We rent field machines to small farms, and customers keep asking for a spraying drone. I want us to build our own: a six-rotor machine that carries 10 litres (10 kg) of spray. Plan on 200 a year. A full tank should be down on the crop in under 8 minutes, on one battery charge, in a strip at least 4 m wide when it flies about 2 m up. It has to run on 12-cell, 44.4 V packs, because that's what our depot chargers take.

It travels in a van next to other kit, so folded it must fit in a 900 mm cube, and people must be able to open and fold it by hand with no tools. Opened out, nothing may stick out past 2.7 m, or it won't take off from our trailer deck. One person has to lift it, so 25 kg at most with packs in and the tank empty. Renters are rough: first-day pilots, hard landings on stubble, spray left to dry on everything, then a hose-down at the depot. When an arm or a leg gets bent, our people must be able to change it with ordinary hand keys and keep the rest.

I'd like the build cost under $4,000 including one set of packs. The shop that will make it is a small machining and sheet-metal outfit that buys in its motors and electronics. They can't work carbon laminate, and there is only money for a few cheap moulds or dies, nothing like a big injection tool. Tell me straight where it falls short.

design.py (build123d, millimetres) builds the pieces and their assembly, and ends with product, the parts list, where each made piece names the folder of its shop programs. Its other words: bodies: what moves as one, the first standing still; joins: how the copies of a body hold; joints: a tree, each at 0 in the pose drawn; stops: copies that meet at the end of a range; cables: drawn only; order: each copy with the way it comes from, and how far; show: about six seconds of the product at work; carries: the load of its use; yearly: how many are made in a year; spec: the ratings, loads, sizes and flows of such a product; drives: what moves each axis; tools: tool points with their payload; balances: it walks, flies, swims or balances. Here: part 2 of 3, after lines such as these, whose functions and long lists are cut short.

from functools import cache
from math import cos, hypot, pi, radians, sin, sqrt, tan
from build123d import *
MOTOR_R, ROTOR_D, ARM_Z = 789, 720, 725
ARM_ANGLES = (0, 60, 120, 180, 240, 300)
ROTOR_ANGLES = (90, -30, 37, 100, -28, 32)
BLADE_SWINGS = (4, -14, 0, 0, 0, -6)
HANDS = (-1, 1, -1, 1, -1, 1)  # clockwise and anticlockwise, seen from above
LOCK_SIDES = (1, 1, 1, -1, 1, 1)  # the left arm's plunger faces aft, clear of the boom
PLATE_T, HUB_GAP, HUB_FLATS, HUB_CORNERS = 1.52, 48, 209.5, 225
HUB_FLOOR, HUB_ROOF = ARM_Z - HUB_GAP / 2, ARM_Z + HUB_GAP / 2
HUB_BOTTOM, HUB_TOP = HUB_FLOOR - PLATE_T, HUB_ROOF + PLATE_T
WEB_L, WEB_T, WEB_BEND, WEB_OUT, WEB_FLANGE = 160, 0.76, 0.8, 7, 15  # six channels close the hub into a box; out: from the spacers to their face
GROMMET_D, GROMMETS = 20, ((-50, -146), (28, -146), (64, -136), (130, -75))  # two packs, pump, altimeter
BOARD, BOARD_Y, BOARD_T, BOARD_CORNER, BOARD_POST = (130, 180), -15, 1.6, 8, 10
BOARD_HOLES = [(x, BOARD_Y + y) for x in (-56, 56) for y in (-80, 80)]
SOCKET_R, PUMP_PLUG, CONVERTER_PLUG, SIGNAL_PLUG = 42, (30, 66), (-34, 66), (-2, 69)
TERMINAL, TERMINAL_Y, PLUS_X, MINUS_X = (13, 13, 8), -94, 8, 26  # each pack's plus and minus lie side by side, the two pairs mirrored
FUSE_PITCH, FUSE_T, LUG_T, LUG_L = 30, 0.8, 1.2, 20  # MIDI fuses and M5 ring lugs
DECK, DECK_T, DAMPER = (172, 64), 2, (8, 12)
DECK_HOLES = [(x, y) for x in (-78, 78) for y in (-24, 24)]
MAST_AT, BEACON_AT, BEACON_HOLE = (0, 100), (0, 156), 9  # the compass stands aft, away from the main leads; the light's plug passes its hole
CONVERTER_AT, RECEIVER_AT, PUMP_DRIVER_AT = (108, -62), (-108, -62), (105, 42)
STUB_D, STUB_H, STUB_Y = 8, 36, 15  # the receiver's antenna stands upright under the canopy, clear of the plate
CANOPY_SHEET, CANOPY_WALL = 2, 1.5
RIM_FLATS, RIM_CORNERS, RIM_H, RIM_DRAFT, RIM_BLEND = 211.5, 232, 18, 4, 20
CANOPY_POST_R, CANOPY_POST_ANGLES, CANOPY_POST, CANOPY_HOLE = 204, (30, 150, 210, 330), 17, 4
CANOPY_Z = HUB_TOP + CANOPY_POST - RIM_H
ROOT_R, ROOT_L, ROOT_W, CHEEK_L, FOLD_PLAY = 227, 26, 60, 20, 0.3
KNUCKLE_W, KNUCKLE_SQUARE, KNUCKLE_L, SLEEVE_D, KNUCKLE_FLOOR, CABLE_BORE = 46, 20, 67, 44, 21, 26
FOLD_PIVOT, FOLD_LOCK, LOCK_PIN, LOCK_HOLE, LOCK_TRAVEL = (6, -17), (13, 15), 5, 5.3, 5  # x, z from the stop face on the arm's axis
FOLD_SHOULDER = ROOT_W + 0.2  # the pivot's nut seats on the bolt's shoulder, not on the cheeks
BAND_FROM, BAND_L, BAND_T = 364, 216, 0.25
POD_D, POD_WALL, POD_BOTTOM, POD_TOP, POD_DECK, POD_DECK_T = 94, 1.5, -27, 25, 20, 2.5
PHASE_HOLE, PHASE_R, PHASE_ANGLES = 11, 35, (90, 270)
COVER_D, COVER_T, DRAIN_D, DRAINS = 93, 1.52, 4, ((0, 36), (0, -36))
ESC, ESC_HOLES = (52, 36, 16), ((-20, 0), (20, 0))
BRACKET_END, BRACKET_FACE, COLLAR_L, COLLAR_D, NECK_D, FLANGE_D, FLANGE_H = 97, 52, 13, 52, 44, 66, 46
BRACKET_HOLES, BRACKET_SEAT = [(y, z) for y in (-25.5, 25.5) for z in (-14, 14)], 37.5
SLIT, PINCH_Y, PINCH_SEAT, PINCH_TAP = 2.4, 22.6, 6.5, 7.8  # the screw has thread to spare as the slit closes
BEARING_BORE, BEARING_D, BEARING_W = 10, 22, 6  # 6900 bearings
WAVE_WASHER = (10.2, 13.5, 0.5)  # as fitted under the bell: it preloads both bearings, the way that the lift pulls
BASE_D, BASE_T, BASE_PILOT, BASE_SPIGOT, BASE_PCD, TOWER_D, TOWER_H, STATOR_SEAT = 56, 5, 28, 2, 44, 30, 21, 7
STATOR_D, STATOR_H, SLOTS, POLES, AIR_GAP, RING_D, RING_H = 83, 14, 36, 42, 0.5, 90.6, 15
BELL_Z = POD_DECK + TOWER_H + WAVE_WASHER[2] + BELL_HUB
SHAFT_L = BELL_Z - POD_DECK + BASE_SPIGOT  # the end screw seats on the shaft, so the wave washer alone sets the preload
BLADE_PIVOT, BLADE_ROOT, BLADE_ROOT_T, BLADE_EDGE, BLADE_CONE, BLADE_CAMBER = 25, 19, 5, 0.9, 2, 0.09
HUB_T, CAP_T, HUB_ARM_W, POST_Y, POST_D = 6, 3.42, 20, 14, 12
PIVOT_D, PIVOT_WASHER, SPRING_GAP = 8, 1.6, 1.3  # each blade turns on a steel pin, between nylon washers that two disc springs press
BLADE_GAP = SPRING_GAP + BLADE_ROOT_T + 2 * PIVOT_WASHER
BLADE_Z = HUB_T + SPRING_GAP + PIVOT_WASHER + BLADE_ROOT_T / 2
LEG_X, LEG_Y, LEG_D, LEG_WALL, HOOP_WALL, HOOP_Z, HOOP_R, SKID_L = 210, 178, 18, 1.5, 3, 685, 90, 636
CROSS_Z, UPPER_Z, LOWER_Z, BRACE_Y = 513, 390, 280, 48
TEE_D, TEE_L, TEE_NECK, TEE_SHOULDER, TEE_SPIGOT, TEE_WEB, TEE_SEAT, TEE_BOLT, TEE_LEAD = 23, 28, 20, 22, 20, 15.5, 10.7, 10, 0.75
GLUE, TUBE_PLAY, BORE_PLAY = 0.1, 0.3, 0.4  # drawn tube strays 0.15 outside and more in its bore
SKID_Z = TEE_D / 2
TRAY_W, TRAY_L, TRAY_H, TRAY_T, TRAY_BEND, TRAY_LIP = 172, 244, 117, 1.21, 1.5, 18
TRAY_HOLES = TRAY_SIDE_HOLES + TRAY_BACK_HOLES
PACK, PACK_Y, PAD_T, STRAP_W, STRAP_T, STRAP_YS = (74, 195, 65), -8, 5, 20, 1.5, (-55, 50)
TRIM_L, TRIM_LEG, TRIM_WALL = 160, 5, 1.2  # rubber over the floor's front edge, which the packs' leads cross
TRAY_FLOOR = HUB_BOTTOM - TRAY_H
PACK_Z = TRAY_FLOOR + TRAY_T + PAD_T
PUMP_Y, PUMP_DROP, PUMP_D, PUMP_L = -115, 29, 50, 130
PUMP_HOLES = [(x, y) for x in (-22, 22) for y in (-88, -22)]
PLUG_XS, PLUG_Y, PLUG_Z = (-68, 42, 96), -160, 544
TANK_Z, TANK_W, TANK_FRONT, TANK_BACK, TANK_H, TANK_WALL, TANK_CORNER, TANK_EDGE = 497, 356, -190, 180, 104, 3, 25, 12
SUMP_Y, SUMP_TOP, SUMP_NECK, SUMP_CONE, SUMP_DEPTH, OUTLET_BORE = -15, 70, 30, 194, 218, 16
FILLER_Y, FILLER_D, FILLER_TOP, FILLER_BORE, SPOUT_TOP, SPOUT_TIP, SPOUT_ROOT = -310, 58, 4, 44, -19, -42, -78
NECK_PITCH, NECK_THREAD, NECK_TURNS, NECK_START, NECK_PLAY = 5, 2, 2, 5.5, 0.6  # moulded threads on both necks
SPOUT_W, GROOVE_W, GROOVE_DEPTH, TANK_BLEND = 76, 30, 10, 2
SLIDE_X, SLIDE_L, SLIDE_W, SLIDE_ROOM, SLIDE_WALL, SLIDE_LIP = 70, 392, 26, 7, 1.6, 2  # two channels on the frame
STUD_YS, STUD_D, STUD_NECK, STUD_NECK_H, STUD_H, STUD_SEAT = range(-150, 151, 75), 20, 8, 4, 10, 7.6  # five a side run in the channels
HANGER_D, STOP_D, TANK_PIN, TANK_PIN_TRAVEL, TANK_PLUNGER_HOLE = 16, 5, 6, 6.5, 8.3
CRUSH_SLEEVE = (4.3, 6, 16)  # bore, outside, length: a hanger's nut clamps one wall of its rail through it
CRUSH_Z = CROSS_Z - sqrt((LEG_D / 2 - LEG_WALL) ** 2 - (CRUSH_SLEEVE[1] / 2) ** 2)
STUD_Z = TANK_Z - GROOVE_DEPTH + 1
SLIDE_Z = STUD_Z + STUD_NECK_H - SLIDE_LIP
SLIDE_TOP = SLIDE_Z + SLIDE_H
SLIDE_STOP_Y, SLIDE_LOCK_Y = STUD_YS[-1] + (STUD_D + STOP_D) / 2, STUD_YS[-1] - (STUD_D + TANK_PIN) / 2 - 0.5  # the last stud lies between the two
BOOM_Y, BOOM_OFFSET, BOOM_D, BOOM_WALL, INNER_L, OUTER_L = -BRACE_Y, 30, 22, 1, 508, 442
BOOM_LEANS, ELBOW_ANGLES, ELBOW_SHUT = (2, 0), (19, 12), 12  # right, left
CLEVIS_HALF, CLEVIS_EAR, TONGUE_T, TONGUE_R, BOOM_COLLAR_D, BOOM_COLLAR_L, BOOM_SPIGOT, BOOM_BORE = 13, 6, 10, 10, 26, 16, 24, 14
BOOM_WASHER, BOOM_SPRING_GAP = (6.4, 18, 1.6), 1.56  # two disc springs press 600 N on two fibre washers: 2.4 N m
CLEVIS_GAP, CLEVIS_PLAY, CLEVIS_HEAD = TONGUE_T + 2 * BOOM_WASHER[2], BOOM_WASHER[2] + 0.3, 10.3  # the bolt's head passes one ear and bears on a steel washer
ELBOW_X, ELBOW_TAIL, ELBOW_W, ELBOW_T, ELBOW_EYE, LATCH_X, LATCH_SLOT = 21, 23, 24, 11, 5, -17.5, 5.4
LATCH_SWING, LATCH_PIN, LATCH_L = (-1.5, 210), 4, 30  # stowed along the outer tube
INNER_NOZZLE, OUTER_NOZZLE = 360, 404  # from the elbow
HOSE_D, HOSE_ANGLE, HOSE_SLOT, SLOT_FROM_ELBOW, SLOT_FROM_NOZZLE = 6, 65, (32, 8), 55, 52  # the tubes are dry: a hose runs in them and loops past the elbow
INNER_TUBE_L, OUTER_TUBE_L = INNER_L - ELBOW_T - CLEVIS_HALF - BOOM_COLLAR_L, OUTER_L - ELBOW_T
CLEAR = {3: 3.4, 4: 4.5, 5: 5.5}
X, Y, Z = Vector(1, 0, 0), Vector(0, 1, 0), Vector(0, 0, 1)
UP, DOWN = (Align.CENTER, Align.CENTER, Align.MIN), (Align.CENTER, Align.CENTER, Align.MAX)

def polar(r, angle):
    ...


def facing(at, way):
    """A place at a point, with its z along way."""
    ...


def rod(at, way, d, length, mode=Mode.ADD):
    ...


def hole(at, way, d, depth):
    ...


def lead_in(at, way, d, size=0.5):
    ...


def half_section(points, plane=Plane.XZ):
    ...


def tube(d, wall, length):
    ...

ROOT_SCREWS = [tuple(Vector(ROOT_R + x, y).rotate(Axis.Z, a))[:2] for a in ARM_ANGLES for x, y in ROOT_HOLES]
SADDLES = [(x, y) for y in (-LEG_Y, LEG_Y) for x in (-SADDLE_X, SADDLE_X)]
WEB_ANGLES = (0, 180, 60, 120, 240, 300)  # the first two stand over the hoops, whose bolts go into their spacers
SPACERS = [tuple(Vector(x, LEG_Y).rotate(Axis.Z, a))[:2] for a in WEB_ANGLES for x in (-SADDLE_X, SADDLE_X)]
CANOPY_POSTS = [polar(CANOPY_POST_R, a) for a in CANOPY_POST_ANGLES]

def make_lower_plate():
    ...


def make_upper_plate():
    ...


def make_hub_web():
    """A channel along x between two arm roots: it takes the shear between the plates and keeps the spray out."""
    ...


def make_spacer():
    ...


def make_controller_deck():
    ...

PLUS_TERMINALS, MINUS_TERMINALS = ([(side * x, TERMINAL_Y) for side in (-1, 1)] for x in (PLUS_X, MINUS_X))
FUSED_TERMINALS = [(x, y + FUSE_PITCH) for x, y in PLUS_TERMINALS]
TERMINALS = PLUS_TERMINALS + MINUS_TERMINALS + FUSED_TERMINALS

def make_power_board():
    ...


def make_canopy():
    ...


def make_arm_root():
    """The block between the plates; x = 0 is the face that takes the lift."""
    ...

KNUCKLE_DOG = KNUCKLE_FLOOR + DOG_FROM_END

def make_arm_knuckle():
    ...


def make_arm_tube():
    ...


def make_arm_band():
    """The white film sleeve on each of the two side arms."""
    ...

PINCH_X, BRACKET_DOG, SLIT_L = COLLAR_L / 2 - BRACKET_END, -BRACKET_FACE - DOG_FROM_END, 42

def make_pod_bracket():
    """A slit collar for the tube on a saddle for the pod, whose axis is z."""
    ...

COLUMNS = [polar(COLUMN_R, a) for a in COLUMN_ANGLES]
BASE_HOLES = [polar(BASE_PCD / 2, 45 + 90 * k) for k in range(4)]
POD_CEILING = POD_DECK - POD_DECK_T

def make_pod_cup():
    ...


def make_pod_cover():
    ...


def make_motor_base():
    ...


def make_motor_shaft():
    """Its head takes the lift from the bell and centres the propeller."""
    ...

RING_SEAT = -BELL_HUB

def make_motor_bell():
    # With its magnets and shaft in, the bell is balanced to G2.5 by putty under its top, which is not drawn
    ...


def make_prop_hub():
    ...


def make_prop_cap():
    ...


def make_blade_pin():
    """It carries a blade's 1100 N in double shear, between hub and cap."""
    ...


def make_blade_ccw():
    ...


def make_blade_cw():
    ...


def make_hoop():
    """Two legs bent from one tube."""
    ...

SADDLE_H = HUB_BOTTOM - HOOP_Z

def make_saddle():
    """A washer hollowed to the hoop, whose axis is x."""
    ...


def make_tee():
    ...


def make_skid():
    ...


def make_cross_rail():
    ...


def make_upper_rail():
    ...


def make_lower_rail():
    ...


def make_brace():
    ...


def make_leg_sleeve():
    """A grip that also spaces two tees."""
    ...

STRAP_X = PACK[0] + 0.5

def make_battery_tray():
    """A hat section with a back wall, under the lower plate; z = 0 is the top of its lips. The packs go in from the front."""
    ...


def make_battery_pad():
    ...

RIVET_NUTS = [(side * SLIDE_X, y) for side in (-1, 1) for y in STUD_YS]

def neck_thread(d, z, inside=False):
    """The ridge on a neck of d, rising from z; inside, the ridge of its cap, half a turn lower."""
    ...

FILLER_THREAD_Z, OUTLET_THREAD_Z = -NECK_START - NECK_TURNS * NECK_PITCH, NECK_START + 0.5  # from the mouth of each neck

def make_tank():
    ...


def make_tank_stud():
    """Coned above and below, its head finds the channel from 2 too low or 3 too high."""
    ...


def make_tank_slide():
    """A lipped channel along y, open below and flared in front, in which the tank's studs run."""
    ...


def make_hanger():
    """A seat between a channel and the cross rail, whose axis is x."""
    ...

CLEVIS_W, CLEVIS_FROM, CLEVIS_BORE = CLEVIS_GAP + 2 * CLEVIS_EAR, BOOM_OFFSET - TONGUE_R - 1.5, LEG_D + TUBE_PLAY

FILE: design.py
def make_boom_bracket():
    """A clevis on the lower rail, whose axis is y. The boom's collar stops on its top and on its end."""
    with BuildPart() as bracket:
        with BuildSketch(Plane.XZ) as side:
            with Locations((BOOM_OFFSET / 2, 0)):
                Rectangle(BOOM_OFFSET + 2 * CLEVIS_HALF, 2 * CLEVIS_HALF)
            fillet(side.vertices().group_by(Axis.X)[0], 8)
            fillet(side.vertices().group_by(Axis.X)[-1].sort_by(Axis.Y)[-1], CLEVIS_HALF + 1)
        extrude(amount=CLEVIS_W / 2, both=True)
        with Locations((CLEVIS_FROM, -CLEVIS_PLAY / 2, 0)):
            Box(BOOM_OFFSET, CLEVIS_GAP + CLEVIS_PLAY, 2 * CLEVIS_HALF, align=(Align.MIN, Align.CENTER, Align.CENTER), mode=Mode.SUBTRACT)
        hole((0, -CLEVIS_W / 2, 0), Y, CLEVIS_BORE, CLEVIS_W)
        for side in (-1, 1):
            lead_in((0, side * CLEVIS_W / 2, 0), -side * Y, CLEVIS_BORE)
        hole((BOOM_OFFSET, -CLEVIS_W / 2, 0), Y, 6.1, CLEVIS_W)
        hole((BOOM_OFFSET, 0, 0), -Y, CLEVIS_HEAD, CLEVIS_W)
        hole((0, 0, 0), -X, CLEAR[4], CLEVIS_HALF)
        hole((0, 0, 0), X, 4, BOOM_OFFSET)
    return bracket.part


SPIGOT_D, BOOM_SEAT = BOOM_D - 2 * BOOM_WALL - BORE_PLAY, CLEVIS_HALF + BOOM_COLLAR_L
BOOM_ROOT_SECTION = [(0, -TONGUE_R), (BOOM_COLLAR_D / 2, -TONGUE_R), (BOOM_COLLAR_D / 2, BOOM_SEAT, 0.5), (SPIGOT_D / 2, BOOM_SEAT), (SPIGOT_D / 2, BOOM_SEAT + BOOM_SPIGOT, 0.8),
                     (BOOM_BORE / 2, BOOM_SEAT + BOOM_SPIGOT), (BOOM_BORE / 2, CLEVIS_HALF + 7), (0, CLEVIS_HALF + 7)]


def make_boom_root():
    """Carries the inner tube, and turns about y."""
    with BuildPart() as root:
        revolve(half_section(BOOM_ROOT_SECTION), Axis.Z)
        split(bisect_by=Plane.XY.offset(CLEVIS_HALF))
        with BuildSketch(Plane.XZ):
            Circle(TONGUE_R)
            Rectangle(2 * TONGUE_R, CLEVIS_HALF, align=(Align.CENTER, Align.MIN))
            Circle(6.1 / 2, mode=Mode.SUBTRACT)
        extrude(amount=TONGUE_T / 2, both=True)
    return root.part


def hose_slots(nozzle):
    return ELBOW_T - SLOT_FROM_ELBOW, ELBOW_T - nozzle + SLOT_FROM_NOZZLE


def boom_tube(length, nozzle):
    with BuildPart() as boom:
        with Locations((0, 0, -length)):
            add(tube(BOOM_D, BOOM_WALL, length))
        with BuildSketch(Plane.YZ):
            with Locations(*[(0, z) for z in hose_slots(nozzle)]):
                SlotOverall(*HOSE_SLOT, rotation=90)
        extrude(amount=BOOM_D, mode=Mode.SUBTRACT)
    return boom.part


def make_inner_boom():
    return boom_tube(INNER_TUBE_L, INNER_NOZZLE)


def make_outer_boom():
    return boom_tube(OUTER_TUBE_L, OUTER_NOZZLE)


ELBOW_GAP, ELBOW_RELIEF, LATCH_END = 0.8, ELBOW_EYE + 1.5, LATCH_X + 6.3


def elbow_flange(pinned):
    """Half of the hinge between two boom tubes; z = 0 is the face that closes on the other half."""
    with BuildPart() as flange:
        with BuildSketch(Plane.XZ):
            Polygon((-ELBOW_TAIL, 0), (-ELBOW_TAIL, -ELBOW_T), (ELBOW_X + ELBOW_T * tan(radians(ELBOW_SHUT / 2)), -ELBOW_T), (ELBOW_X, 0), align=None)
        extrude(amount=ELBOW_W / 2, both=True)
        rod((ELBOW_X, ELBOW_GAP / 2, 0), Y, 2 * ELBOW_EYE, (ELBOW_W - ELBOW_GAP) / 2)
        hole((ELBOW_X, ELBOW_GAP / 2, 0), -Y, 2 * ELBOW_RELIEF, ELBOW_W)
        hole((ELBOW_X, 0, 0), Y, 4.1, ELBOW_W)
        revolve(half_section([(0, -ELBOW_T), (SPIGOT_D / 2, -ELBOW_T), (SPIGOT_D / 2, -ELBOW_T - BOOM_SPIGOT, 0.8), (0, -ELBOW_T - BOOM_SPIGOT)]), Axis.Z)
        hole((0, 0, 0), -Z, BOOM_BORE, ELBOW_T + BOOM_SPIGOT)
        with BuildSketch():
            with Locations((LATCH_END, 0)):
                RectangleRounded(2 * ELBOW_TAIL, LATCH_SLOT, 2, align=(Align.MAX, Align.CENTER))
        extrude(amount=-ELBOW_T, mode=Mode.SUBTRACT)
        if pinned:
            hole((LATCH_X, -ELBOW_W / 2, -ELBOW_T / 2), Y, LATCH_PIN - 0.02, ELBOW_W)  # the swing bolt's pin
    return flange.part


def make_inner_flange():
    return elbow_flange(False)


def make_outer_flange():
    return elbow_flange(True)


# ================================================================ Standard parts

CAP_HEADS = {3: (5.5, 2.5), 4: (7, 3), 5: (8.5, 4), 6: (10, 5)}  # ISO 4762: head, key
BUTTON_HEADS = {3: (5.7, 1.65, 2), 4: (7.6, 2.2, 2.5), 5: (9.5, 2.75, 3), 6: (10.5, 3.3, 4)}  # ISO 7380: head, height, key
LOCK_NUTS = {4: (7, 3.2, 5), 5: (8, 4.7, 6.2), 6: (10, 5.2, 7)}  # ISO 10511: flats, thread, height
NYLON = {4: (4.3, 9, 0.8), 8: (8.4, 16, PIVOT_WASHER)}  # bore, outside, thickness


def hex_prism(flats, z, height, mode=Mode.ADD):
    with BuildSketch(Plane.XY.offset(z)) as outline:
        RegularPolygon(flats / 2, 6, major_radius=False)
    extrude(outline.sketch, height, mode=mode)


@cache
def make_cap_screw(d, length):
    head, key = CAP_HEADS[d]
    with BuildPart() as screw:
        revolve(half_section([(0, -length), (d / 2, -length, 0.12 * d), (d / 2, 0), (head / 2, 0), (head / 2, d, 0.1 * d), (0, d)]), Axis.Z)
        hex_prism(key, d, -0.55 * d, Mode.SUBTRACT)
    return screw.part


@cache
def make_button_screw(d, length):
    head, height, key = BUTTON_HEADS[d]
    with BuildPart() as screw:
        with BuildSketch(Plane.XZ):
            with BuildLine():
                Polyline((0.65 * key, height), (0, height), (0, -length), (0.38 * d, -length), (d / 2, 0.12 * d - length), (d / 2, 0), (head / 2, 0), (head / 2, 0.15 * height))
                RadiusArc((head / 2, 0.15 * height), (0.65 * key, height), -0.7 * head)
            make_face()
        revolve(axis=Axis.Z)
        hex_prism(key, height, -0.6 * height, Mode.SUBTRACT)
    return screw.part


@cache
def make_lock_nut(d):
    flats, thread, height = LOCK_NUTS[d]
    with BuildPart() as nut:
        hex_prism(flats, 0, thread)
        Cylinder(0.47 * flats, height, align=UP)
        hole((0, 0, 0), Z, d, height)
    return nut.part


@cache
def make_ring(bore, outside, thickness):
    """A washer, or one ring of a bearing."""
    return tube(outside, (outside - bore) / 2, thickness)


def make_shoulder_screw():
    """ISO 7379, 6 with an M5 thread."""
    with BuildPart() as screw:
        end = -FOLD_SHOULDER - 9.5
        revolve(half_section([(0, end), (2.5, end, 0.5), (2.5, -FOLD_SHOULDER), (2.99, -FOLD_SHOULDER), (2.99, 0), (5, 0), (5, 4.5, 0.5), (0, 4.5)]), Axis.Z)
        hex_prism(3, 4.5, -2.5, Mode.SUBTRACT)
    return screw.part


BLADE_SPRING, BOOM_SPRING = (8.2, 16, 0.4, SPRING_GAP), (6.2, 12.5, 0.7, BOOM_SPRING_GAP)  # DIN 2093 C16, 0.9 high when free, and A12.5, 1.0 high


def make_disc_spring(bore, outside, thickness, gap):
    """One of two that lie rim to rim in a gap: on a blade they press with 130 N, on a boom with 600."""
    with BuildPart() as spring:
        top, inner, outer = gap / 2 + 0.1, bore / 2, outside / 2
        revolve(half_section([(outer - 0.4, 0), (outer, 0), (outer, thickness), (inner + 0.4, top), (inner, top), (inner, top - thickness)]), Axis.Z)
    return spring.part


def make_standoff(length):
    with BuildPart() as post:
        hex_prism(5.5, 0, length)
        hole((0, 0, 0), Z, 3, length)
    return post.part


def make_clinch_stud(d, length):
    """Its head lies flush in the sheet."""
    with BuildPart() as stud:
        revolve(half_section([(0, 0), (d / 2, 0), (d / 2, length, 0.12 * d), (0, length)]), Axis.Z)
    return stud.part


def make_dowel():
    with BuildPart() as pin:
        revolve(half_section([(0, 0), (LATCH_PIN / 2, 0, 0.4), (LATCH_PIN / 2, ELBOW_W, 0.4), (0, ELBOW_W)]), Axis.Z)
    return pin.part


def make_grommet():
    with BuildPart() as grommet:
        r = GROMMET_D / 2
        revolve(half_section([(r - 2.5, -1.5), (r + 0.8, -1.5, 0.7), (r + 0.8, 0), (r, 0), (r, PLATE_T), (r + 2, PLATE_T), (r + 2, PLATE_T + 1.5, 0.5), (r - 2.5, PLATE_T + 1.5)]), Axis.Z)
    return grommet.part


def make_edge_trim():
    """A U along x, open toward y; the sheet's edge lies at y = 0 and its underside at z = 0."""
    with BuildPart() as trim:
        with BuildSketch(Plane.YZ) as section:
            with Locations((-TRIM_WALL, TRAY_T / 2)):
                Rectangle(TRIM_WALL + TRIM_LEG, TRAY_T + 2 * TRIM_WALL, align=(Align.MIN, Align.CENTER))
            fillet(section.vertices().group_by(Axis.X)[0], TRIM_WALL)
            Rectangle(TRIM_LEG, TRAY_T, align=(Align.MIN, Align.MIN), mode=Mode.SUBTRACT)
            chamfer(section.vertices().group_by(Axis.X)[-1].sort_by(Axis.Y)[1:3], TRIM_WALL / 2)
        extrude(amount=TRIM_L / 2, both=True)
    return trim.part


def make_damper():
    with BuildPart() as damper:
        Cylinder(DAMPER[0] / 2, DAMPER[1], align=UP)
        hole((0, 0, 0), Z, 3, 5.6)
        hole((0, 0, DAMPER[1]), -Z, 3, 5.6)
    return damper.part


def make_end_plug(d, wall):
    with BuildPart() as plug:
        r = d / 2 - wall + 0.02
        revolve(half_section([(0, 4), (d / 2, 4, 1.5), (d / 2, 0), (r, 0), (r, -12, 1), (r - 2, -12), (r - 2, 1), (0, 1)]), Axis.Z)
    return plug.part


def make_rivet_nut():
    """Closed at its end, and drawn as set in the tank's wall."""
    with BuildPart() as nut:
        revolve(half_section([(2, 1), (4.5, 1), (4.5, 0), (3, 0), (3, -TANK_WALL), (4.2, -TANK_WALL), (4.2, -TANK_WALL - 1.5), (3, -TANK_WALL - 1.5), (3, -13), (0, -13), (0, -11), (2, -11)]), Axis.Z)
    return nut.part


TANK_PLUNGER_H = 10


def make_tank_plunger():
    """Its knurled shank is pressed and clinched into the channel's roof, whose top is z = 0."""
    with BuildPart() as body:
        bore, shank = TANK_PIN / 2 + 0.05, TANK_PLUNGER_HOLE / 2 + 0.045
        revolve(half_section([(bore, -1.5), (shank, -1.5), (shank, 0), (5.2, 0), (5.2, TANK_PLUNGER_H), (bore, TANK_PLUNGER_H)]), Axis.Z)
    return body.part


def make_tank_lock():
    with BuildPart() as pin:
        r, tip = TANK_PIN / 2, 0.1 - SLIDE_WALL - TANK_PIN_TRAVEL
        revolve(half_section([(0, tip), (r, tip, 0.5), (r, TANK_PLUNGER_H), (6.35, TANK_PLUNGER_H, 0.5), (6.35, TANK_PLUNGER_H + 6, 0.8), (0, TANK_PLUNGER_H + 6)]), Axis.Z)
    return pin.part


def make_swing_bolt():
    with BuildPart() as bolt:
        rod((0, -2.5, 0), Y, 10, 5)
        rod((0, 0, 3), Z, 4, LATCH_L - 3)
        hole((0, -2.5, 0), Y, LATCH_PIN + 0.05, 5)
    return bolt.part


def make_thumb_nut():
    with BuildPart() as nut:
        revolve(half_section([(2, 0), (4.5, 0), (4.5, 5), (5.5, 5, 0.3), (5.5, 12, 0.5), (2, 12)]), Axis.Z)
    return nut.part


CHEEK_T, PLUNGER_L = (ROOT_W - KNUCKLE_W - FOLD_PLAY) / 2, 18


def make_plunger_body():
    with BuildPart() as body:
        hex_prism(10, 0, 6)
        rod((0, 0, 0.35 - CHEEK_T), Z, 8, CHEEK_T - 0.35 + PLUNGER_L)
        hole((0, 0, -CHEEK_T), Z, LOCK_PIN + 0.1, CHEEK_T + PLUNGER_L)
    return body.part


def make_plunger_pin():
    with BuildPart() as pin:
        r, tip = LOCK_PIN / 2, -CHEEK_T - LOCK_TRAVEL + 0.8
        revolve(half_section([(0, tip), (r, tip, 0.6), (r, PLUNGER_L), (4, PLUNGER_L), (4, PLUNGER_L + 9), (6, PLUNGER_L + 11), (6, PLUNGER_L + 15, 1), (0, PLUNGER_L + 15)]), Axis.Z)
    return pin.part


def union_nut(end, way, hose):
    """The nut that clamps a hose on its nipple; way points out of the fitting."""
    rod(end, -way, hose + 3, 9)


# ================================================================ Bought units

def make_stator():
    with BuildPart() as stator:
        with BuildSketch():
            Circle(STATOR_D / 2)
            Circle(STATOR_D / 2 - 1.2, mode=Mode.SUBTRACT)
            with PolarLocations(STATOR_D / 2, SLOTS, 180 / SLOTS):
                Rectangle(4, 1.8, mode=Mode.SUBTRACT)
            with PolarLocations(34, SLOTS):
                Rectangle(13.4, 4.4)
            Circle(29)
            Circle(25.5, mode=Mode.SUBTRACT)
            with PolarLocations(21, 6):
                Rectangle(10, 4)
            Circle(17.5)
            Circle(TOWER_D / 2, mode=Mode.SUBTRACT)
        extrude(amount=STATOR_H)
        with BuildSketch(Plane.XY.offset(-2.5)):  # the coils' end turns
            with PolarLocations(34.5, SLOTS):
                Rectangle(10, 4.4)
        extrude(amount=STATOR_H + 5)
    return stator.part


def make_magnet_ring():
    with BuildPart() as ring:
        with BuildSketch():
            Circle(RING_D / 2 - 0.025)
            Circle(STATOR_D / 2 + AIR_GAP, mode=Mode.SUBTRACT)
            with PolarLocations(STATOR_D / 2 + AIR_GAP, POLES):
                Rectangle(4, 1.2, mode=Mode.SUBTRACT)
        extrude(amount=-RING_H)
    return ring.part


def make_case(size, corner=3):
    """The housing of a small electronic unit."""
    with BuildPart() as case:
        with BuildSketch():
            RectangleRounded(*size[:2], corner)
        extrude(amount=size[2])
        chamfer(case.edges().group_by(Axis.Z)[-1], corner / 3)
    return case.part


PHASE_PLUG, PHASE_XS, PHASE_Z = (5, 12), (-7, 0, 7), 10  # bullet plugs, half sunk in the controller: each passes the deck's hole alone
PHASE_BEND = 11
PHASE_LOOP_Y, PHASE_LOOP_Z = PHASE_R - PHASE_BEND, POD_BOTTOM + PHASE_Z + 2 * PHASE_BEND


def make_speed_controller():
    with BuildPart() as esc:
        add(make_case(ESC))
        for x, y in ESC_HOLES:
            hole((x, y, 0), Z, 3, 6)
        for x in PHASE_XS:
            hole((x, ESC[1] / 2, PHASE_Z), -Y, PHASE_PLUG[0] - 0.02, PHASE_PLUG[1] / 2)
    return esc.part


def make_phase_plug():
    with BuildPart() as plug:
        Cylinder(PHASE_PLUG[0] / 2, PHASE_PLUG[1])
    return plug.part


CONTROLLER, CONVERTER, RECEIVER, PUMP_DRIVER, BEACON, MAST_H = (70, 46, 17), (30, 64, 14), (26, 46, 14), (40, 24, 10), (26, 26, 9), 58
ARM_SOCKET, ARM_PLUG, PUMP_LEAD_PLUG, BATTERY_PLUG = (8.2, 15.6, 8), (8.2, 15.6, 13), (21, 10, 20), (24, 12, 20)  # XT60, XT90, and one with 7 mm contacts
SERVO_PLUG, PORT_Z = (7.6, 2.6, 14), 8
PORTS = {"arm 1": (27, 1), "arm 2": (18, 1), "arm 3": (-27, 1), "arm 4": (-27, -1), "arm 5": (-18, -1), "arm 6": (18, -1),
         "pump": (9, 1), "antenna": (0, 1), "volts": (-9, 1), "light": (-18, 1), "supply": (27, -1), "receiver": (-9, -1), "altimeter": (9, -1)}  # x and side of the flight controller's sockets


def port(x, side):
    return Location(Plane((x, side * CONTROLLER[1] / 2, PORT_Z), x_dir=X, z_dir=side * Y))


def make_signal_plug(less=0):
    """Keyed by one cut corner; half of it stands in its socket."""
    with BuildPart() as plug:
        Box(SERVO_PLUG[0] - less, SERVO_PLUG[1] - less, SERVO_PLUG[2])
        chamfer(plug.edges().filter_by(Axis.Z).group_by(Axis.X)[-1].sort_by(Axis.Y)[-1], 0.8)
    return plug.part


def make_flight_controller():
    room = make_signal_plug(0.04)
    with BuildPart() as unit:
        add(make_case(CONTROLLER))
        with Locations(*[port(*place) for place in PORTS.values()]):
            add(room, mode=Mode.SUBTRACT)
    return unit.part


def make_receiver():
    with BuildPart() as receiver:
        add(make_case(RECEIVER))
        rod((0, STUB_Y, RECEIVER[2]), Z, STUB_D, STUB_H)
    return receiver.part


def make_antenna():
    with BuildPart() as antenna:
        revolve(half_section([(0, 0), (11, 0), (11, 4, 1), (5, 4), (5, 14), (3, 16), (3, MAST_H), (27, MAST_H, 1), (27, MAST_H + 15, 4), (0, MAST_H + 15)]), Axis.Z)
        hole((0, 0, 0), Z, 4, 11)
    return antenna.part


def make_terminal():
    """A brass block with an M5 thread. Its pins are not drawn"""
    with BuildPart() as block:
        Box(*TERMINAL, align=UP)
        hole((0, 0, 0), Z, 5, TERMINAL[2])
    return block.part


def make_fuse():
    """A strip along y, bolted across two terminals."""
    with BuildPart() as fuse:
        with BuildSketch():
            Rectangle(12, FUSE_PITCH + 11)
            with GridLocations(0, FUSE_PITCH, 1, 2):
                Circle(5.2 / 2, mode=Mode.SUBTRACT)
        extrude(amount=FUSE_T)
        Box(12, 16, 7)
    return fuse.part


def make_lug():
    """Crimped on an 8 AWG lead, which leaves toward -y."""
    with BuildPart() as lug:
        with BuildSketch():
            SlotCenterPoint((0, -3), (0, 0), 10)
            Circle(5.3 / 2, mode=Mode.SUBTRACT)
        extrude(amount=LUG_T)
        rod((0, -9, 3.6), -Y, 7, LUG_L - 9)
    return lug.part


def make_cable_tie():
    """Pulled tight round two main leads, it sits on their grommet and takes a pull on the plug."""
    with BuildPart() as tie:
        with BuildSketch():
            SlotOverall(16, 9)
            with Locations((0, -7)):
                Rectangle(6, 6)
            SlotOverall(13.5, 6.5, mode=Mode.SUBTRACT)
        extrude(amount=3.6)
    return tie.part


def make_plug(size, nose):
    """One half of a keyed power plug: with a nose, the half that enters; without, the half that takes it."""
    with BuildPart() as plug:
        Box(*size, align=UP)
        chamfer(plug.edges().filter_by(Axis.Z).group_by(Axis.X if size[0] > size[1] else Axis.Y)[-1], 2)
        with Locations((0, 0, -6 if nose else size[2] - 6)):
            Box(size[0] - 4 + 0.04 * nose, size[1] - 4 + 0.04 * nose, 6, align=UP, mode=Mode.ADD if nose else Mode.SUBTRACT)
    return plug.part


def make_pack():
    with BuildPart() as pack:
        Box(*PACK, align=UP)
        fillet(pack.edges(), 4)
    return pack.part


def make_strap():
    height = PACK_Z + PACK[2] - TRAY_FLOOR
    with BuildPart() as strap:
        with BuildSketch(Plane.XZ) as loop:
            with Locations((0, height / 2)):
                RectangleRounded(2 * (STRAP_X + STRAP_T), height + 2 * STRAP_T, 1 + STRAP_T)
                RectangleRounded(2 * STRAP_X, height, 1, mode=Mode.SUBTRACT)
        extrude(amount=STRAP_W / 2, both=True)
    return strap.part


PUMP_PORT_Y, PUMP_PORT = 14, 44


def make_pump():
    """Head, crankcase and motor along y, on four rubber feet."""
    with BuildPart() as pump:
        with BuildSketch(Plane.XZ):
            RectangleRounded(PUMP_D, PUMP_D, 16)
        extrude(amount=-56)
        chamfer(pump.edges().group_by(Axis.Y)[0], 4)
        rod((0, 56, 0), Y, PUMP_D - 6, PUMP_L - 56)
        with Locations((0, 60, PUMP_DROP - 9)):
            Box(54, 78, 4, align=UP)
        for x, y in PUMP_HOLES:
            rod((x, y - PUMP_Y, PUMP_DROP - 5), Z, 10, 5)
            hole((x, y - PUMP_Y, PUMP_DROP), -Z, 3, 8)
        rod((-PUMP_PORT, PUMP_PORT_Y, 0), X, 8, 2 * PUMP_PORT)
        for side, hose in ((-1, 10), (1, 8)):
            union_nut((side * PUMP_PORT, PUMP_PORT_Y, 0), side * X, hose)
        hole((-PUMP_PORT, PUMP_PORT_Y, 0), X, 5, 2 * PUMP_PORT)
        hole((0, 8, 0), Y, 36, 12)  # the chamber in front of the diaphragm
        hole((0, 24, 0), Y, 31, PUMP_L - 32)
        hole((0, PUMP_L - 8, 0), Y, 5.05, 8)
        hole((0, 21, 0), Y, 5.05, 3)
    return pump.part


def make_pump_rotor():
    with BuildPart() as rotor:
        rod((0, 21.2, 0), Y, 5, PUMP_L - 21.2)
        rod((0, 62, 0), Y, 30, PUMP_L - 70.2)
        rod((0, 24.2, 2), Y, 20, 12)  # the eccentric
    return rotor.part


CAP_D, CAP_H, OUTLET_D, OUTLET_H, OUTLET_BARB = 78, 24, 40, 21, 38
BREATHER_VALVE = (14, 3)  # under the cap's top: diameter, height


def make_filler_cap():
    with BuildPart() as cap:
        bore, rim = FILLER_D / 2 + NECK_THREAD + NECK_PLAY, 4 - CAP_H
        revolve(half_section([(0, 4), (CAP_D / 2, 4, 2.5), (CAP_D / 2, rim), (bore + 4.7, rim), (bore + 4.7, -2), (bore + 2, -2), (bore + 2, rim), (bore, rim), (bore, 0), (0, 0)]), Axis.Z)
        add(neck_thread(FILLER_D, FILLER_THREAD_Z, inside=True))
        hole((0, 0, 0), Z, 1.5, 4)  # breather
        rod((0, 0, 0), -Z, *BREATHER_VALVE)  # lets air in and keeps the liquid back; its rubber lips are drawn shut, as one with the cap
    return cap.part


def make_outlet():
    with BuildPart() as outlet:
        bore = SUMP_NECK / 2 + NECK_THREAD + NECK_PLAY
        revolve(half_section([(0, -16), (12, -16, 2), (12, -4), (OUTLET_D / 2, -4, 1.5), (OUTLET_D / 2, OUTLET_H), (bore, OUTLET_H), (bore, 0), (8, 0), (8, -13), (0, -13)]), Axis.Z)
        add(neck_thread(SUMP_NECK, OUTLET_THREAD_Z + NECK_PITCH, inside=True))
        rod((0, 9, -9), Y, 8, OUTLET_BARB - 9)
        union_nut((0, OUTLET_BARB, -9), Y, 10)
        hole((0, 0, -9), Y, 5.5, OUTLET_BARB)
    return outlet.part


HOSE_TEE_UP, HOSE_TEE_BARB = 17, 20


def make_hose_tee():
    """Clips onto the brace, whose axis is x."""
    with BuildPart() as tee:
        rod((-7, 0, 0), X, LEG_D + 5, 14)
        rod((0, 0, 0), Z, 8, HOSE_TEE_UP)
        rod((-HOSE_TEE_BARB, 0, HOSE_TEE_UP), X, 8, 2 * HOSE_TEE_BARB)
        rod((0, 0, HOSE_TEE_UP), Y, 8, HOSE_TEE_BARB)
        for way, hose in ((X, HOSE_D), (-X, HOSE_D), (Y, 8)):
            union_nut(Z * HOSE_TEE_UP + way * HOSE_TEE_BARB, way, hose)
        hole((-7, 0, 0), X, LEG_D, 14)
        hole((-HOSE_TEE_BARB, 0, HOSE_TEE_UP), X, 4, 2 * HOSE_TEE_BARB)
        hole((0, 0, HOSE_TEE_UP), Y, 5, HOSE_TEE_BARB)
    return tee.part


ALTIMETER, ALTIMETER_X, ALTIMETER_TOP = (60, 50, 16), 70, -10  # its top counts from the brace's axis


def make_altimeter():
    """Clips onto the brace, whose axis is x, and looks down."""
    with BuildPart() as unit:
        with Locations((0, 0, ALTIMETER_TOP)):
            Box(*ALTIMETER, align=DOWN)
        rod((-7, 0, 0), X, LEG_D + 5, 14)
        hole((-7, 0, 0), X, LEG_D, 14)
    return unit.part


NOZZLE_W, NOZZLE_RING, NOZZLE_EAR, NOZZLE_STEM, NOZZLE_VALVE = 26, 31, 17, 70, 41
NIPPLE_R, NIPPLE_L, NOZZLE_FEED = 21, 24, 20
NIPPLE = Vector(polar(NIPPLE_R, HOSE_ANGLE))


def make_nozzle_body(through):
    """A slit clamp round the boom, whose axis is z; the stem lies along x, its anti-drip valve along z. The hose comes from -z, and goes on if through."""
    feed, length = X * NOZZLE_FEED - NIPPLE, NIPPLE_L + (NIPPLE_L if through else 6)
    with BuildPart() as body:
        Cylinder(NOZZLE_RING / 2, NOZZLE_W)
        with BuildSketch(Plane.XZ):
            SlotCenterPoint((-NOZZLE_EAR + 4, 0), (-NOZZLE_EAR, 0), 14)
        extrude(amount=8, both=True)
        rod((0, 0, 0), X, 20, NOZZLE_STEM)
        with Locations((NOZZLE_VALVE, 0, 0)):
            add(valve_housing())
        rod(NIPPLE - Z * NIPPLE_L, Z, 8, length)
        rod(NIPPLE - Z * 6, Z, 12, 12)
        rod(NIPPLE, feed, 9, feed.length)
        for way in (-Z, Z)[:1 + through]:
            union_nut(NIPPLE + way * NIPPLE_L, way, HOSE_D)
        Cylinder(BOOM_D / 2 + 0.01, NOZZLE_W, mode=Mode.SUBTRACT)
        Box(NOZZLE_RING, 1.5, NOZZLE_W, align=(Align.MAX, Align.CENTER, Align.CENTER), mode=Mode.SUBTRACT)
        hole((NOZZLE_FEED - 3, 0, 0), X, 4.5, NOZZLE_STEM)
        hole(NIPPLE, feed, 3.8, feed.length)
        hole(NIPPLE - Z * NIPPLE_L, Z, 4, length - (0 if through else 3))
        hole((-NOZZLE_EAR, 0, 0), Y, 4, NOZZLE_RING)
        hole((-NOZZLE_EAR, 0, 0), -Y, CLEAR[4], NOZZLE_RING)
        hole((-NOZZLE_EAR, -8, 0), -Y, 7.6, NOZZLE_RING)
    return body.part


def valve_housing():
    with BuildPart() as valve:
        revolve(half_section([(0, -11), (12, -11, 3), (12, 12), (17, 14), (17, 32), (12, 38), (9, 47, 2), (0, 47)]), Axis.Z)
    return valve.part


def make_nozzle_cap():
    """A winged cap along z with its 110 degree fan tip."""
    with BuildPart() as cap:
        revolve(half_section([(9.98, -11), (14, -11, 1), (14, 8), (10, 17), (6, 18), (5, 26, 1), (0.6, 26), (0.6, 22), (2.25, 20), (2.25, 0), (9.98, 0)]), Axis.Z)
        with BuildSketch(Plane.XZ):
            for side in (-1, 1):
                Polygon((side * 12, -10), (side * 18, -8), (side * 17, 5), (side * 10, 12), align=None)
        extrude(amount=2, both=True)
        with Locations((0, 0, 26)):
            Box(12, 1, 4, mode=Mode.SUBTRACT)
    return cap.part


# ================================================================ Where everything stands

def at(x, y, z, way=Z):
    return facing((x, y, z), way)


def turned_to(origin, x_way, z_way):
    return Location(Plane(origin, x_dir=x_way, z_dir=z_way))


SIX, SIDES = range(6), (1, -1)
RADIALS = [Rot(0, 0, a) for a in ARM_ANGLES]
ARMS = [turn * Pos(ROOT_R, 0, ARM_Z) for turn in RADIALS]
PODS = [turn * Pos(MOTOR_R, 0, ARM_Z) for turn in RADIALS]
BASES = [pod * Pos(0, 0, POD_DECK) for pod in PODS]
BEARINGS = [base * Pos(0, 0, z) for base in BASES for z in (-BASE_SPIGOT, TOWER_H - BEARING_W)]
ROTORS = [Pos(pod.position + Z * BELL_Z) * Rot(0, 0, a) for pod, a in zip(PODS, ROTOR_ANGLES)]
PIVOTS = [[rotor * Rot(0, 0, 180 * i) * Pos(BLADE_PIVOT, 0, BLADE_Z) * Rot(0, 0, hand * swing * i) for i in (0, 1)]
          for rotor, hand, swing in zip(ROTORS, HANDS, BLADE_SWINGS)]
PLUNGERS = [arm * at(FOLD_LOCK[0], side * ROOT_W / 2, FOLD_LOCK[1], side * Y) for arm, side in zip(ARMS, LOCK_SIDES)]
BOARD_Z = HUB_FLOOR + BOARD_POST
BOARD_TOP, DECK_Z = BOARD_Z + BOARD_T, HUB_TOP + DAMPER[1]
TERMINAL_TOP = BOARD_TOP + TERMINAL[2]
LUGS = [Pos(x, y, TERMINAL_TOP + z) for places, z in ((PLUS_TERMINALS, FUSE_T), (MINUS_TERMINALS, 0)) for x, y in places]
SIGNAL_PLUGS = {name: Pos(0, 0, DECK_Z + DECK_T) * port(*place) for name, place in PORTS.items()}
WEBS = [Rot(0, 0, a) * Pos(0, LEG_Y, ARM_Z) for a in WEB_ANGLES]
SOCKETS = [turn * Pos(SOCKET_R, 0, BOARD_TOP) for turn in RADIALS]
LEGS = [(sx, sy) for sy in (-1, 1) for sx in SIDES]
TEES = [*(turned_to((sx * LEG_X, sy * LEG_Y, CROSS_Z), -sx * X, sx * sy * Z) for sx, sy in LEGS),
        *(turned_to((sx * LEG_X, sy * LEG_Y, z), -sy * Y, -sx * sy * Z) for z in (UPPER_Z, LOWER_Z) for sx in SIDES for sy in (-1, 1)),
        *(turned_to((sx * LEG_X, BRACE_Y, LOWER_Z), -sx * X, -sx * Y) for sx in SIDES),
        *(turned_to((sx * LEG_X, sy * LEG_Y, SKID_Z), Z, -sx * Y) for sx in SIDES for sy in (-1, 1))]
SCREWED_TEES = 14  # the other four are bolted into the legs' feet, so the whole frame comes apart
FEET = [turned_to(tee.position + Z * (TEE_SHOULDER + TEE_BOLT), Z, Y) for tee in TEES[SCREWED_TEES:]]
SLIDE_XS = (-SLIDE_X, SLIDE_X)
HANGERS = [(x, y) for x in SLIDE_XS for y in (-LEG_Y, LEG_Y)]
ARM_STRAPS = [*(at(side * LEG_X, 20, UPPER_Z, Y) for side in SIDES), *(at(sx * 125 - 10, sy * LEG_Y, CROSS_Z, X) for sx, sy in LEGS)]  # wound on the rails behind the arms
CLEVISES = [Pos(side * LEG_X, BOOM_Y, LOWER_Z) * Rot(0, 0, 90 - 90 * side) for side in SIDES]
BOOMS = [clevis * Pos(BOOM_OFFSET, 0, 0) * Rot(0, lean, 0) for clevis, lean in zip(CLEVISES, BOOM_LEANS)]
INNERS = [boom * Pos(0, 0, INNER_L) for boom in BOOMS]
OUTERS = [inner * Pos(ELBOW_X, 0, 0) * Rot(0, -angle, 0) * Pos(ELBOW_X, 0, 0) * Rot(0, 0, 180) for inner, angle in zip(INNERS, ELBOW_ANGLES)]
NOZZLES = [place for inner, outer in zip(INNERS, OUTERS) for place in (inner * Pos(0, 0, -INNER_NOZZLE), outer * Pos(0, 0, -OUTER_NOZZLE) * Rot(180, 0, 0))]
INNER_TUBES, OUTER_TUBES = ([place * Pos(0, 0, -ELBOW_T) * Rot(0, 0, turn) for place in places] for places, turn in ((INNERS, HOSE_ANGLE), (OUTERS, -HOSE_ANGLE)))
LATCHES = [outer * Pos(LATCH_X, 0, -ELBOW_T / 2) * Rot(0, -180, 0) for outer in OUTERS]
PUMP_Z, OUTLET_Z = TRAY_FLOOR - PUMP_DROP, TANK_Z - SUMP_DEPTH
PACK_XS = (-STRAP_X + PACK[0] / 2, STRAP_X - PACK[0] / 2)

if __name__ == "__main__":
    spacer, root, knuckle, arm_tube, band = make_spacer(), make_arm_root(), make_arm_knuckle(), make_arm_tube(), make_arm_band()
    bracket, cup, cover, esc = make_pod_bracket(), make_pod_cup(), make_pod_cover(), make_speed_controller()

    base, stator, shaft, bell, magnets = make_motor_base(), make_stator(), make_motor_shaft(), make_motor_bell(), make_magnet_ring()
    outer_ring, inner_ring = make_ring(14.2, BEARING_D, BEARING_W), make_ring(BEARING_BORE, 13.8, BEARING_W)
    hub, cap, blade_cw, blade_ccw, disc_spring = make_prop_hub(), make_prop_cap(), make_blade_cw(), make_blade_ccw(), make_disc_spring(*BLADE_SPRING)
    plunger, lock_pin, grommet, damper = make_plunger_body(), make_plunger_pin(), make_grommet(), make_damper()
    board_post, canopy_post, socket, arm_plug = make_standoff(BOARD_POST), make_standoff(CANOPY_POST), make_plug(ARM_SOCKET, False), make_plug(ARM_PLUG, True)
    lead_plug, load_plug, pack, strap, balance_plug = make_plug(BATTERY_PLUG, True), make_plug(BATTERY_PLUG, False), make_pack(), make_strap(), make_case((22, 7, 10), 1)
    hoop, saddle, tee, skid, sleeve, skid_plug = make_hoop(), make_saddle(), make_tee(), make_skid(), make_leg_sleeve(), make_end_plug(LEG_D, LEG_WALL)
    cross_rail, upper_rail, lower_rail, hanger, slide, rivet_nut = make_cross_rail(), make_upper_rail(), make_lower_rail(), make_hanger(), make_tank_slide(), make_rivet_nut()
    clevis, boom_root, inner_boom, outer_boom, boom_spring = make_boom_bracket(), make_boom_root(), make_inner_boom(), make_outer_boom(), make_disc_spring(*BOOM_SPRING)
    inner_flange, outer_flange, boom_plug = make_inner_flange(), make_outer_flange(), make_end_plug(BOOM_D, BOOM_WALL)
    dowel, swing_bolt, thumb_nut, nozzle, end_nozzle, nozzle_cap = make_dowel(), make_swing_bolt(), make_thumb_nut(), make_nozzle_body(True), make_nozzle_body(False), make_nozzle_cap()
    web, terminal, fuse, lug, signal_plug, phase_plug = make_hub_web(), make_terminal(), make_fuse(), make_lug(), make_signal_plug(), make_phase_plug()
    fold_bolt, blade_pin, tank_stud, tank_plunger, tank_lock = make_shoulder_screw(), make_blade_pin(), make_tank_stud(), make_tank_plunger(), make_tank_lock()
    hanger_stud, stop_stud = make_clinch_stud(4, 30), make_clinch_stud(STOP_D, 8)
    cap_screw, button, nut = make_cap_screw, make_button_screw, make_lock_nut

    assembly = Compound(children=[
        Pos(0, 0, HUB_BOTTOM) * make_lower_plate(),  # Lower plate-1
        Pos(0, 0, HUB_ROOF) * make_upper_plate(),  # Upper plate-1
        *[place * web for place in WEBS],  # Hub web
        *[Pos(x, y, HUB_FLOOR + WEB_T) * spacer for x, y in SPACERS],  # Spacer
        *[at(x, y, HUB_BOTTOM, -Z) * button(5, 10) for x, y in SPACERS[len(SADDLES):]],  # Lower spacer screw
        *[at(x, y, HUB_TOP) * button(5, 10) for x, y in SPACERS],  # Upper spacer screw
        *[place * root for place in ARMS],  # Arm root
        *[at(x, y, HUB_BOTTOM, -Z) * button(4, 8) for x, y in ROOT_SCREWS],  # Lower root screw
        *[at(x, y, HUB_TOP) * button(4, 8) for x, y in ROOT_SCREWS],  # Upper root screw
        *[Pos(x, y, HUB_BOTTOM) * grommet for x, y in GROMMETS],  # Grommet
        *[Pos(x, y, HUB_FLOOR + 1.5) * make_cable_tie() for x, y in GROMMETS[:2]],  # Cable tie
        *[Pos(x, y, HUB_FLOOR) * board_post for x, y in BOARD_HOLES],  # Board post
        *[at(x, y, z, way) * button(3, 6) for z, way in ((HUB_BOTTOM, -Z), (BOARD_TOP, Z)) for x, y in BOARD_HOLES],  # Board screw
        Pos(0, 0, BOARD_Z) * make_power_board(),  # Power board-1
        *[Pos(x, y, BOARD_TOP) * terminal for x, y in TERMINALS],  # Terminal
        *[Pos(x, y + FUSE_PITCH / 2, TERMINAL_TOP) * fuse for x, y in PLUS_TERMINALS],  # Main fuse
        *[place * lug for place in LUGS],  # Cable lug
        *[place * Pos(0, 0, LUG_T) * button(5, 8) for place in LUGS],  # Lug screw
        *[at(x, y, TERMINAL_TOP + FUSE_T) * button(5, 8) for x, y in FUSED_TERMINALS],  # Fuse screw
        Pos(*PUMP_DRIVER_AT, HUB_FLOOR) * make_case(PUMP_DRIVER),  # Pump driver-1
        *[place * socket for place in SOCKETS],  # Arm socket
        *[place * Pos(0, 0, ARM_SOCKET[2]) * arm_plug for place in SOCKETS],  # Arm plug
        *[Pos(x, y, HUB_TOP) * damper for x, y in DECK_HOLES],  # Damper
        *[at(x, y, HUB_ROOF, -Z) * button(3, 6) for x, y in DECK_HOLES],  # Damper screw
        Pos(0, 0, DECK_Z) * make_controller_deck(),  # Controller deck-1
        *[at(x, y, DECK_Z + DECK_T) * button(3, 6) for x, y in DECK_HOLES],  # Deck screw
        Pos(0, 0, DECK_Z + DECK_T) * make_flight_controller(),  # Flight controller-1
        *[place * signal_plug for place in SIGNAL_PLUGS.values()],  # Signal plug
        Pos(*CONVERTER_AT, HUB_TOP) * make_case(CONVERTER),  # Converter-1
        Pos(*RECEIVER_AT, HUB_TOP) * make_receiver(),  # Receiver-1
        at(*BEACON_AT, HUB_BOTTOM, -Z) * make_case(BEACON, 8),  # Status light-1
        Pos(*MAST_AT, HUB_TOP) * make_antenna(),  # Antenna-1
        at(*MAST_AT, HUB_ROOF, -Z) * button(4, 10),  # Antenna screw-1
        *[Pos(x, y, HUB_TOP) * canopy_post for x, y in CANOPY_POSTS],  # Canopy post
        *[at(x, y, HUB_ROOF, -Z) * button(3, 8) for x, y in CANOPY_POSTS],  # Post screw
        Pos(0, 0, CANOPY_Z) * make_canopy(),  # Canopy-1
        *[at(x, y, CANOPY_Z + RIM_H + CANOPY_WALL) * button(3, 8) for x, y in CANOPY_POSTS],  # Canopy screw
        *[place * plunger for place in PLUNGERS],  # Plunger
        *[place * lock_pin for place in PLUNGERS],  # Lock pin
        *[arm * at(FOLD_PIVOT[0], -side * ROOT_W / 2, FOLD_PIVOT[1], -side * Y) * fold_bolt for arm, side in zip(ARMS, LOCK_SIDES)],  # Fold bolt
        *[arm * at(FOLD_PIVOT[0], side * (FOLD_SHOULDER - ROOT_W / 2), FOLD_PIVOT[1], side * Y) * make_ring(5.3, 10, 1) for arm, side in zip(ARMS, LOCK_SIDES)],  # Fold washer
        *[arm * at(FOLD_PIVOT[0], side * (FOLD_SHOULDER - ROOT_W / 2 + 1), FOLD_PIVOT[1], side * Y) * nut(5) for arm, side in zip(ARMS, LOCK_SIDES)],  # Fold nut
        *[place * knuckle for place in ARMS],  # Arm knuckle
        *[place * Pos(KNUCKLE_FLOOR, 0, 0) * arm_tube for place in ARMS],  # Arm tube
        *[RADIALS[k] * at(BAND_FROM, 0, ARM_Z, X) * band for k in (0, 3)],  # Arm band
        *[place * button(3, 4) for arm, pod in zip(ARMS, PODS) for place in (arm * at(KNUCKLE_DOG, 0, -SLEEVE_D / 2, -Z), pod * at(BRACKET_DOG, 0, -NECK_D / 2, -Z))],  # Dog screw
        *[place * bracket for place in PODS],  # Pod bracket
        *[place * at(PINCH_X, PINCH_Y, PINCH_SEAT) * cap_screw(3, 12) for place in PODS],  # Pinch screw
        *[place * at(-BRACKET_FACE, y, z, -X) * cap_screw(3, 25) for place in PODS for y, z in BRACKET_HOLES],  # Bracket screw
        *[place * cup for place in PODS],  # Pod cup
        *[place * Pos(0, 0, POD_BOTTOM - COVER_T) * cover for place in PODS],  # Pod cover
        *[place * at(x, y, POD_BOTTOM - COVER_T, -Z) * button(3, 8) for place in PODS for x, y in COLUMNS],  # Cover screw
        *[place * Pos(0, 0, POD_BOTTOM) * esc for place in PODS],  # Speed controller
        *[place * at(x, ESC[1] / 2, POD_BOTTOM + PHASE_Z, Y) * phase_plug for place in PODS for x in PHASE_XS],  # Phase plug
        *[place * at(x, y, POD_BOTTOM - COVER_T, -Z) * button(3, 6) for place in PODS for x, y in ESC_HOLES],  # Controller screw
        *[place * base for place in BASES],  # Motor base
        *[place * at(x, y, POD_CEILING, -Z) * button(4, 8) for place in PODS for x, y in BASE_HOLES],  # Motor screw
        *[place * Pos(0, 0, STATOR_SEAT) * stator for place in BASES],  # Stator
        *[place * outer_ring for place in BEARINGS],  # Bearing outer ring
        *[place * inner_ring for place in BEARINGS],  # Bearing inner ring
        *[place * Pos(0, 0, TOWER_H) * make_ring(*WAVE_WASHER) for place in BASES],  # Wave washer
        *[place * shaft for place in ROTORS],  # Motor shaft
        *[place * at(0, 0, -SHAFT_L, -Z) * make_ring(4.3, 12, 1) for place in ROTORS],  # Shaft washer
        *[place * at(0, 0, -SHAFT_L - 1, -Z) * button(4, 8) for place in ROTORS],  # Shaft screw
        *[place * bell for place in ROTORS],  # Motor bell
        *[place * Pos(0, 0, RING_SEAT) * magnets for place in ROTORS],  # Magnet ring
        *[place * hub for place in ROTORS],  # Prop hub
        *[place * Pos(0, 0, -BLADE_Z) * blade_pin for pair in PIVOTS for place in pair],  # Blade pin
        *[place * Pos(0, 0, HUB_T + BLADE_GAP) * cap for place in ROTORS],  # Prop cap
        *[place * at(0, y, HUB_T + BLADE_GAP + CAP_T) * button(4, 25) for place in ROTORS for y in (-POST_Y, POST_Y)],  # Prop screw
        *[place * blade_cw for pair in PIVOTS[0::2] for place in pair],  # Blade CW
        *[place * blade_ccw for pair in PIVOTS[1::2] for place in pair],  # Blade CCW
        *[place * at(0, 0, side * BLADE_ROOT_T / 2, side * Z) * make_ring(*NYLON[8]) for pair in PIVOTS for place in pair for side in (-1, 1)],  # Blade washer
        *[place * at(0, 0, HUB_T + SPRING_GAP / 2 - BLADE_Z, way) * disc_spring for pair in PIVOTS for place in pair for way in (-Z, Z)],  # Disc spring
        *[place * at(0, 0, BLADE_ROOT_T / 2 + PIVOT_WASHER + CAP_T) * button(5, 6) for pair in PIVOTS for place in pair],  # Blade bolt
        Pos(0, 0, HUB_BOTTOM) * make_battery_tray(),  # Battery tray-1
        *[at(x, y, HUB_FLOOR) * button(4, 10) for x, y in TRAY_HOLES],  # Tray screw
        *[at(x, y, HUB_BOTTOM - TRAY_T, -Z) * nut(4) for x, y in TRAY_HOLES],  # Tray nut
        Pos(0, 0, TRAY_FLOOR + TRAY_T) * make_battery_pad(),  # Battery pad-1
        Pos(0, -TRAY_L / 2, TRAY_FLOOR) * make_edge_trim(),  # Edge trim-1
        *[Pos(x, PACK_Y, PACK_Z) * pack for x in PACK_XS],  # Battery
        *[Pos(0, y, TRAY_FLOOR) * strap for y in STRAP_YS],  # Battery strap
        *[Pos(x + 16, -130, PACK_Z + 26) * balance_plug for x in PACK_XS],  # Balance plug
        *[Pos(x, PLUG_Y, PLUG_Z) * lead_plug for x in PLUG_XS[:2]],  # Lead plug
        *[Pos(x, PLUG_Y, PLUG_Z - BATTERY_PLUG[2]) * load_plug for x in PLUG_XS[:2]],  # Lead socket
        Pos(PLUG_XS[2], PLUG_Y, PLUG_Z) * make_plug(PUMP_LEAD_PLUG, True),  # Pump plug-1
        Pos(PLUG_XS[2], PLUG_Y, PLUG_Z - PUMP_LEAD_PLUG[2]) * make_plug(PUMP_LEAD_PLUG, False),  # Pump socket-1
        Pos(0, PUMP_Y, PUMP_Z) * make_pump(),  # Pump-1
        Pos(0, PUMP_Y, PUMP_Z) * make_pump_rotor(),  # Pump rotor-1
        *[at(x, y, TRAY_FLOOR + TRAY_T) * button(3, 8) for x, y in PUMP_HOLES],  # Pump screw
        *[Pos(0, y, 0) * hoop for y in (-LEG_Y, LEG_Y)],  # Hoop
        *[Pos(x, y, HOOP_Z) * Rot(turn, 0, 0) * saddle for turn in (0, 180) for x, y in SADDLES],  # Saddle
        *[at(x, y, HOOP_Z - SADDLE_H, -Z) * cap_screw(5, 40) for x, y in SADDLES],  # Hoop bolt
        *[place * tee for place in TEES],  # Tee
        *[place * at(-TEE_SEAT, 0, 0, -X) * button(4, 25) for place in TEES[:SCREWED_TEES]],  # Tee screw
        *[place * at(0, 0, -LEG_D / 2, -Z) * button(4, 25) for place in FEET],  # Skid bolt
        *[place * Pos(0, 0, LEG_D / 2) * nut(4) for place in FEET],  # Skid nut
        *[turned_to((0, y, CROSS_Z), Z, X) * cross_rail for y in (-LEG_Y, LEG_Y)],  # Cross rail
        *[turned_to((side * LEG_X, 0, UPPER_Z), X, Y) * upper_rail for side in SIDES],  # Upper rail
        *[turned_to((side * LEG_X, 0, LOWER_Z), X, Y) * lower_rail for side in SIDES],  # Lower rail
        at(0, BRACE_Y, LOWER_Z, X) * make_brace(),  # Brace-1
        Pos(0, BRACE_Y, LOWER_Z) * make_hose_tee(),  # Hose tee-1
        Pos(ALTIMETER_X, BRACE_Y, LOWER_Z) * make_altimeter(),  # Altimeter-1
        *[place * make_ring(LEG_D, LEG_D + 8, 20) for place in ARM_STRAPS],  # Arm strap
        *[Pos(sx * LEG_X, sy * LEG_Y, UPPER_Z + TEE_L / 2) * sleeve for sx, sy in LEGS],  # Leg sleeve
        *[at(side * LEG_X, 0, SKID_Z, Y) * skid for side in SIDES],  # Skid
        *[at(sx * LEG_X, sy * SKID_L / 2, SKID_Z, sy * Y) * skid_plug for sx in SIDES for sy in (-1, 1)],  # Skid plug
        *[Pos(x, y, CROSS_Z) * hanger for x, y in HANGERS],  # Hanger
        *[Pos(x, y, CRUSH_Z) * make_ring(*CRUSH_SLEEVE) for x, y in HANGERS],  # Crush sleeve
        *[Pos(x, y, SLIDE_TOP - SLIDE_WALL) * hanger_stud for x, y in HANGERS],  # Hanger stud
        *[Pos(x, y, CRUSH_Z + CRUSH_SLEEVE[2]) * nut(4) for x, y in HANGERS],  # Hanger nut
        *[Pos(x, 0, SLIDE_Z) * slide for x in SLIDE_XS],  # Tank slide
        *[at(x, SLIDE_STOP_Y, SLIDE_TOP, -Z) * stop_stud for x in SLIDE_XS],  # Stop stud
        *[Pos(x, SLIDE_LOCK_Y, SLIDE_TOP) * tank_plunger for x in SLIDE_XS],  # Tank plunger
        *[Pos(x, SLIDE_LOCK_Y, SLIDE_TOP) * tank_lock for x in SLIDE_XS],  # Tank lock
        Pos(0, 0, TANK_Z) * make_tank(),  # Tank-1
        *[Pos(x, y, TANK_Z - GROOVE_DEPTH) * rivet_nut for x, y in RIVET_NUTS],  # Rivet nut
        *[Pos(x, y, STUD_Z) * tank_stud for x, y in RIVET_NUTS],  # Tank stud
        *[at(x, y, STUD_Z + STUD_SEAT) * button(4, 16) for x, y in RIVET_NUTS],  # Slide screw
        Pos(0, FILLER_Y, TANK_Z + FILLER_TOP) * make_filler_cap(),  # Filler cap-1
        Pos(0, SUMP_Y, OUTLET_Z) * Rot(0, 0, 90) * make_outlet(),  # Tank outlet-1
        *[place * clevis for place in CLEVISES],  # Boom bracket
        *[place * at(-CLEVIS_HALF, 0, 0, -X) * button(4, 30) for place in CLEVISES],  # Clevis screw
        *[place * at(BOOM_OFFSET, -CLEVIS_GAP / 2 - BOOM_WASHER[2], 0, -Y) * cap_screw(6, 35) for place in CLEVISES],  # Boom bolt
        *[place * at(BOOM_OFFSET, -CLEVIS_GAP / 2, 0, -Y) * make_ring(*BOOM_WASHER) for place in CLEVISES],  # Pressure washer
        *[place * at(BOOM_OFFSET, (CLEVIS_W + BOOM_SPRING_GAP) / 2, 0, way) * boom_spring for place in CLEVISES for way in (-Y, Y)],  # Boom spring
        *[place * at(BOOM_OFFSET, CLEVIS_W / 2 + BOOM_SPRING_GAP, 0, Y) * nut(6) for place in CLEVISES],  # Boom nut
        *[place * at(BOOM_OFFSET, side * TONGUE_T / 2, 0, side * Y) * make_ring(*BOOM_WASHER) for place in CLEVISES for side in SIDES],  # Boom washer
        *[place * boom_root for place in BOOMS],  # Boom root
        *[place * inner_boom for place in INNER_TUBES],  # Inner boom
        *[place * inner_flange for place in INNERS],  # Inner flange
        *[place * at(ELBOW_X, -ELBOW_W / 2, 0, -Y) * cap_screw(4, 30) for place in INNERS],  # Elbow bolt
        *[place * at(ELBOW_X, ELBOW_W / 2, 0, Y) * nut(4) for place in INNERS],  # Elbow nut
        *[place * at(ELBOW_X, -ELBOW_GAP / 2, 0, Y) * make_ring(*NYLON[4]) for place in INNERS],  # Elbow washer
        *[place * outer_flange for place in OUTERS],  # Outer flange
        *[place * outer_boom for place in OUTER_TUBES],  # Outer boom
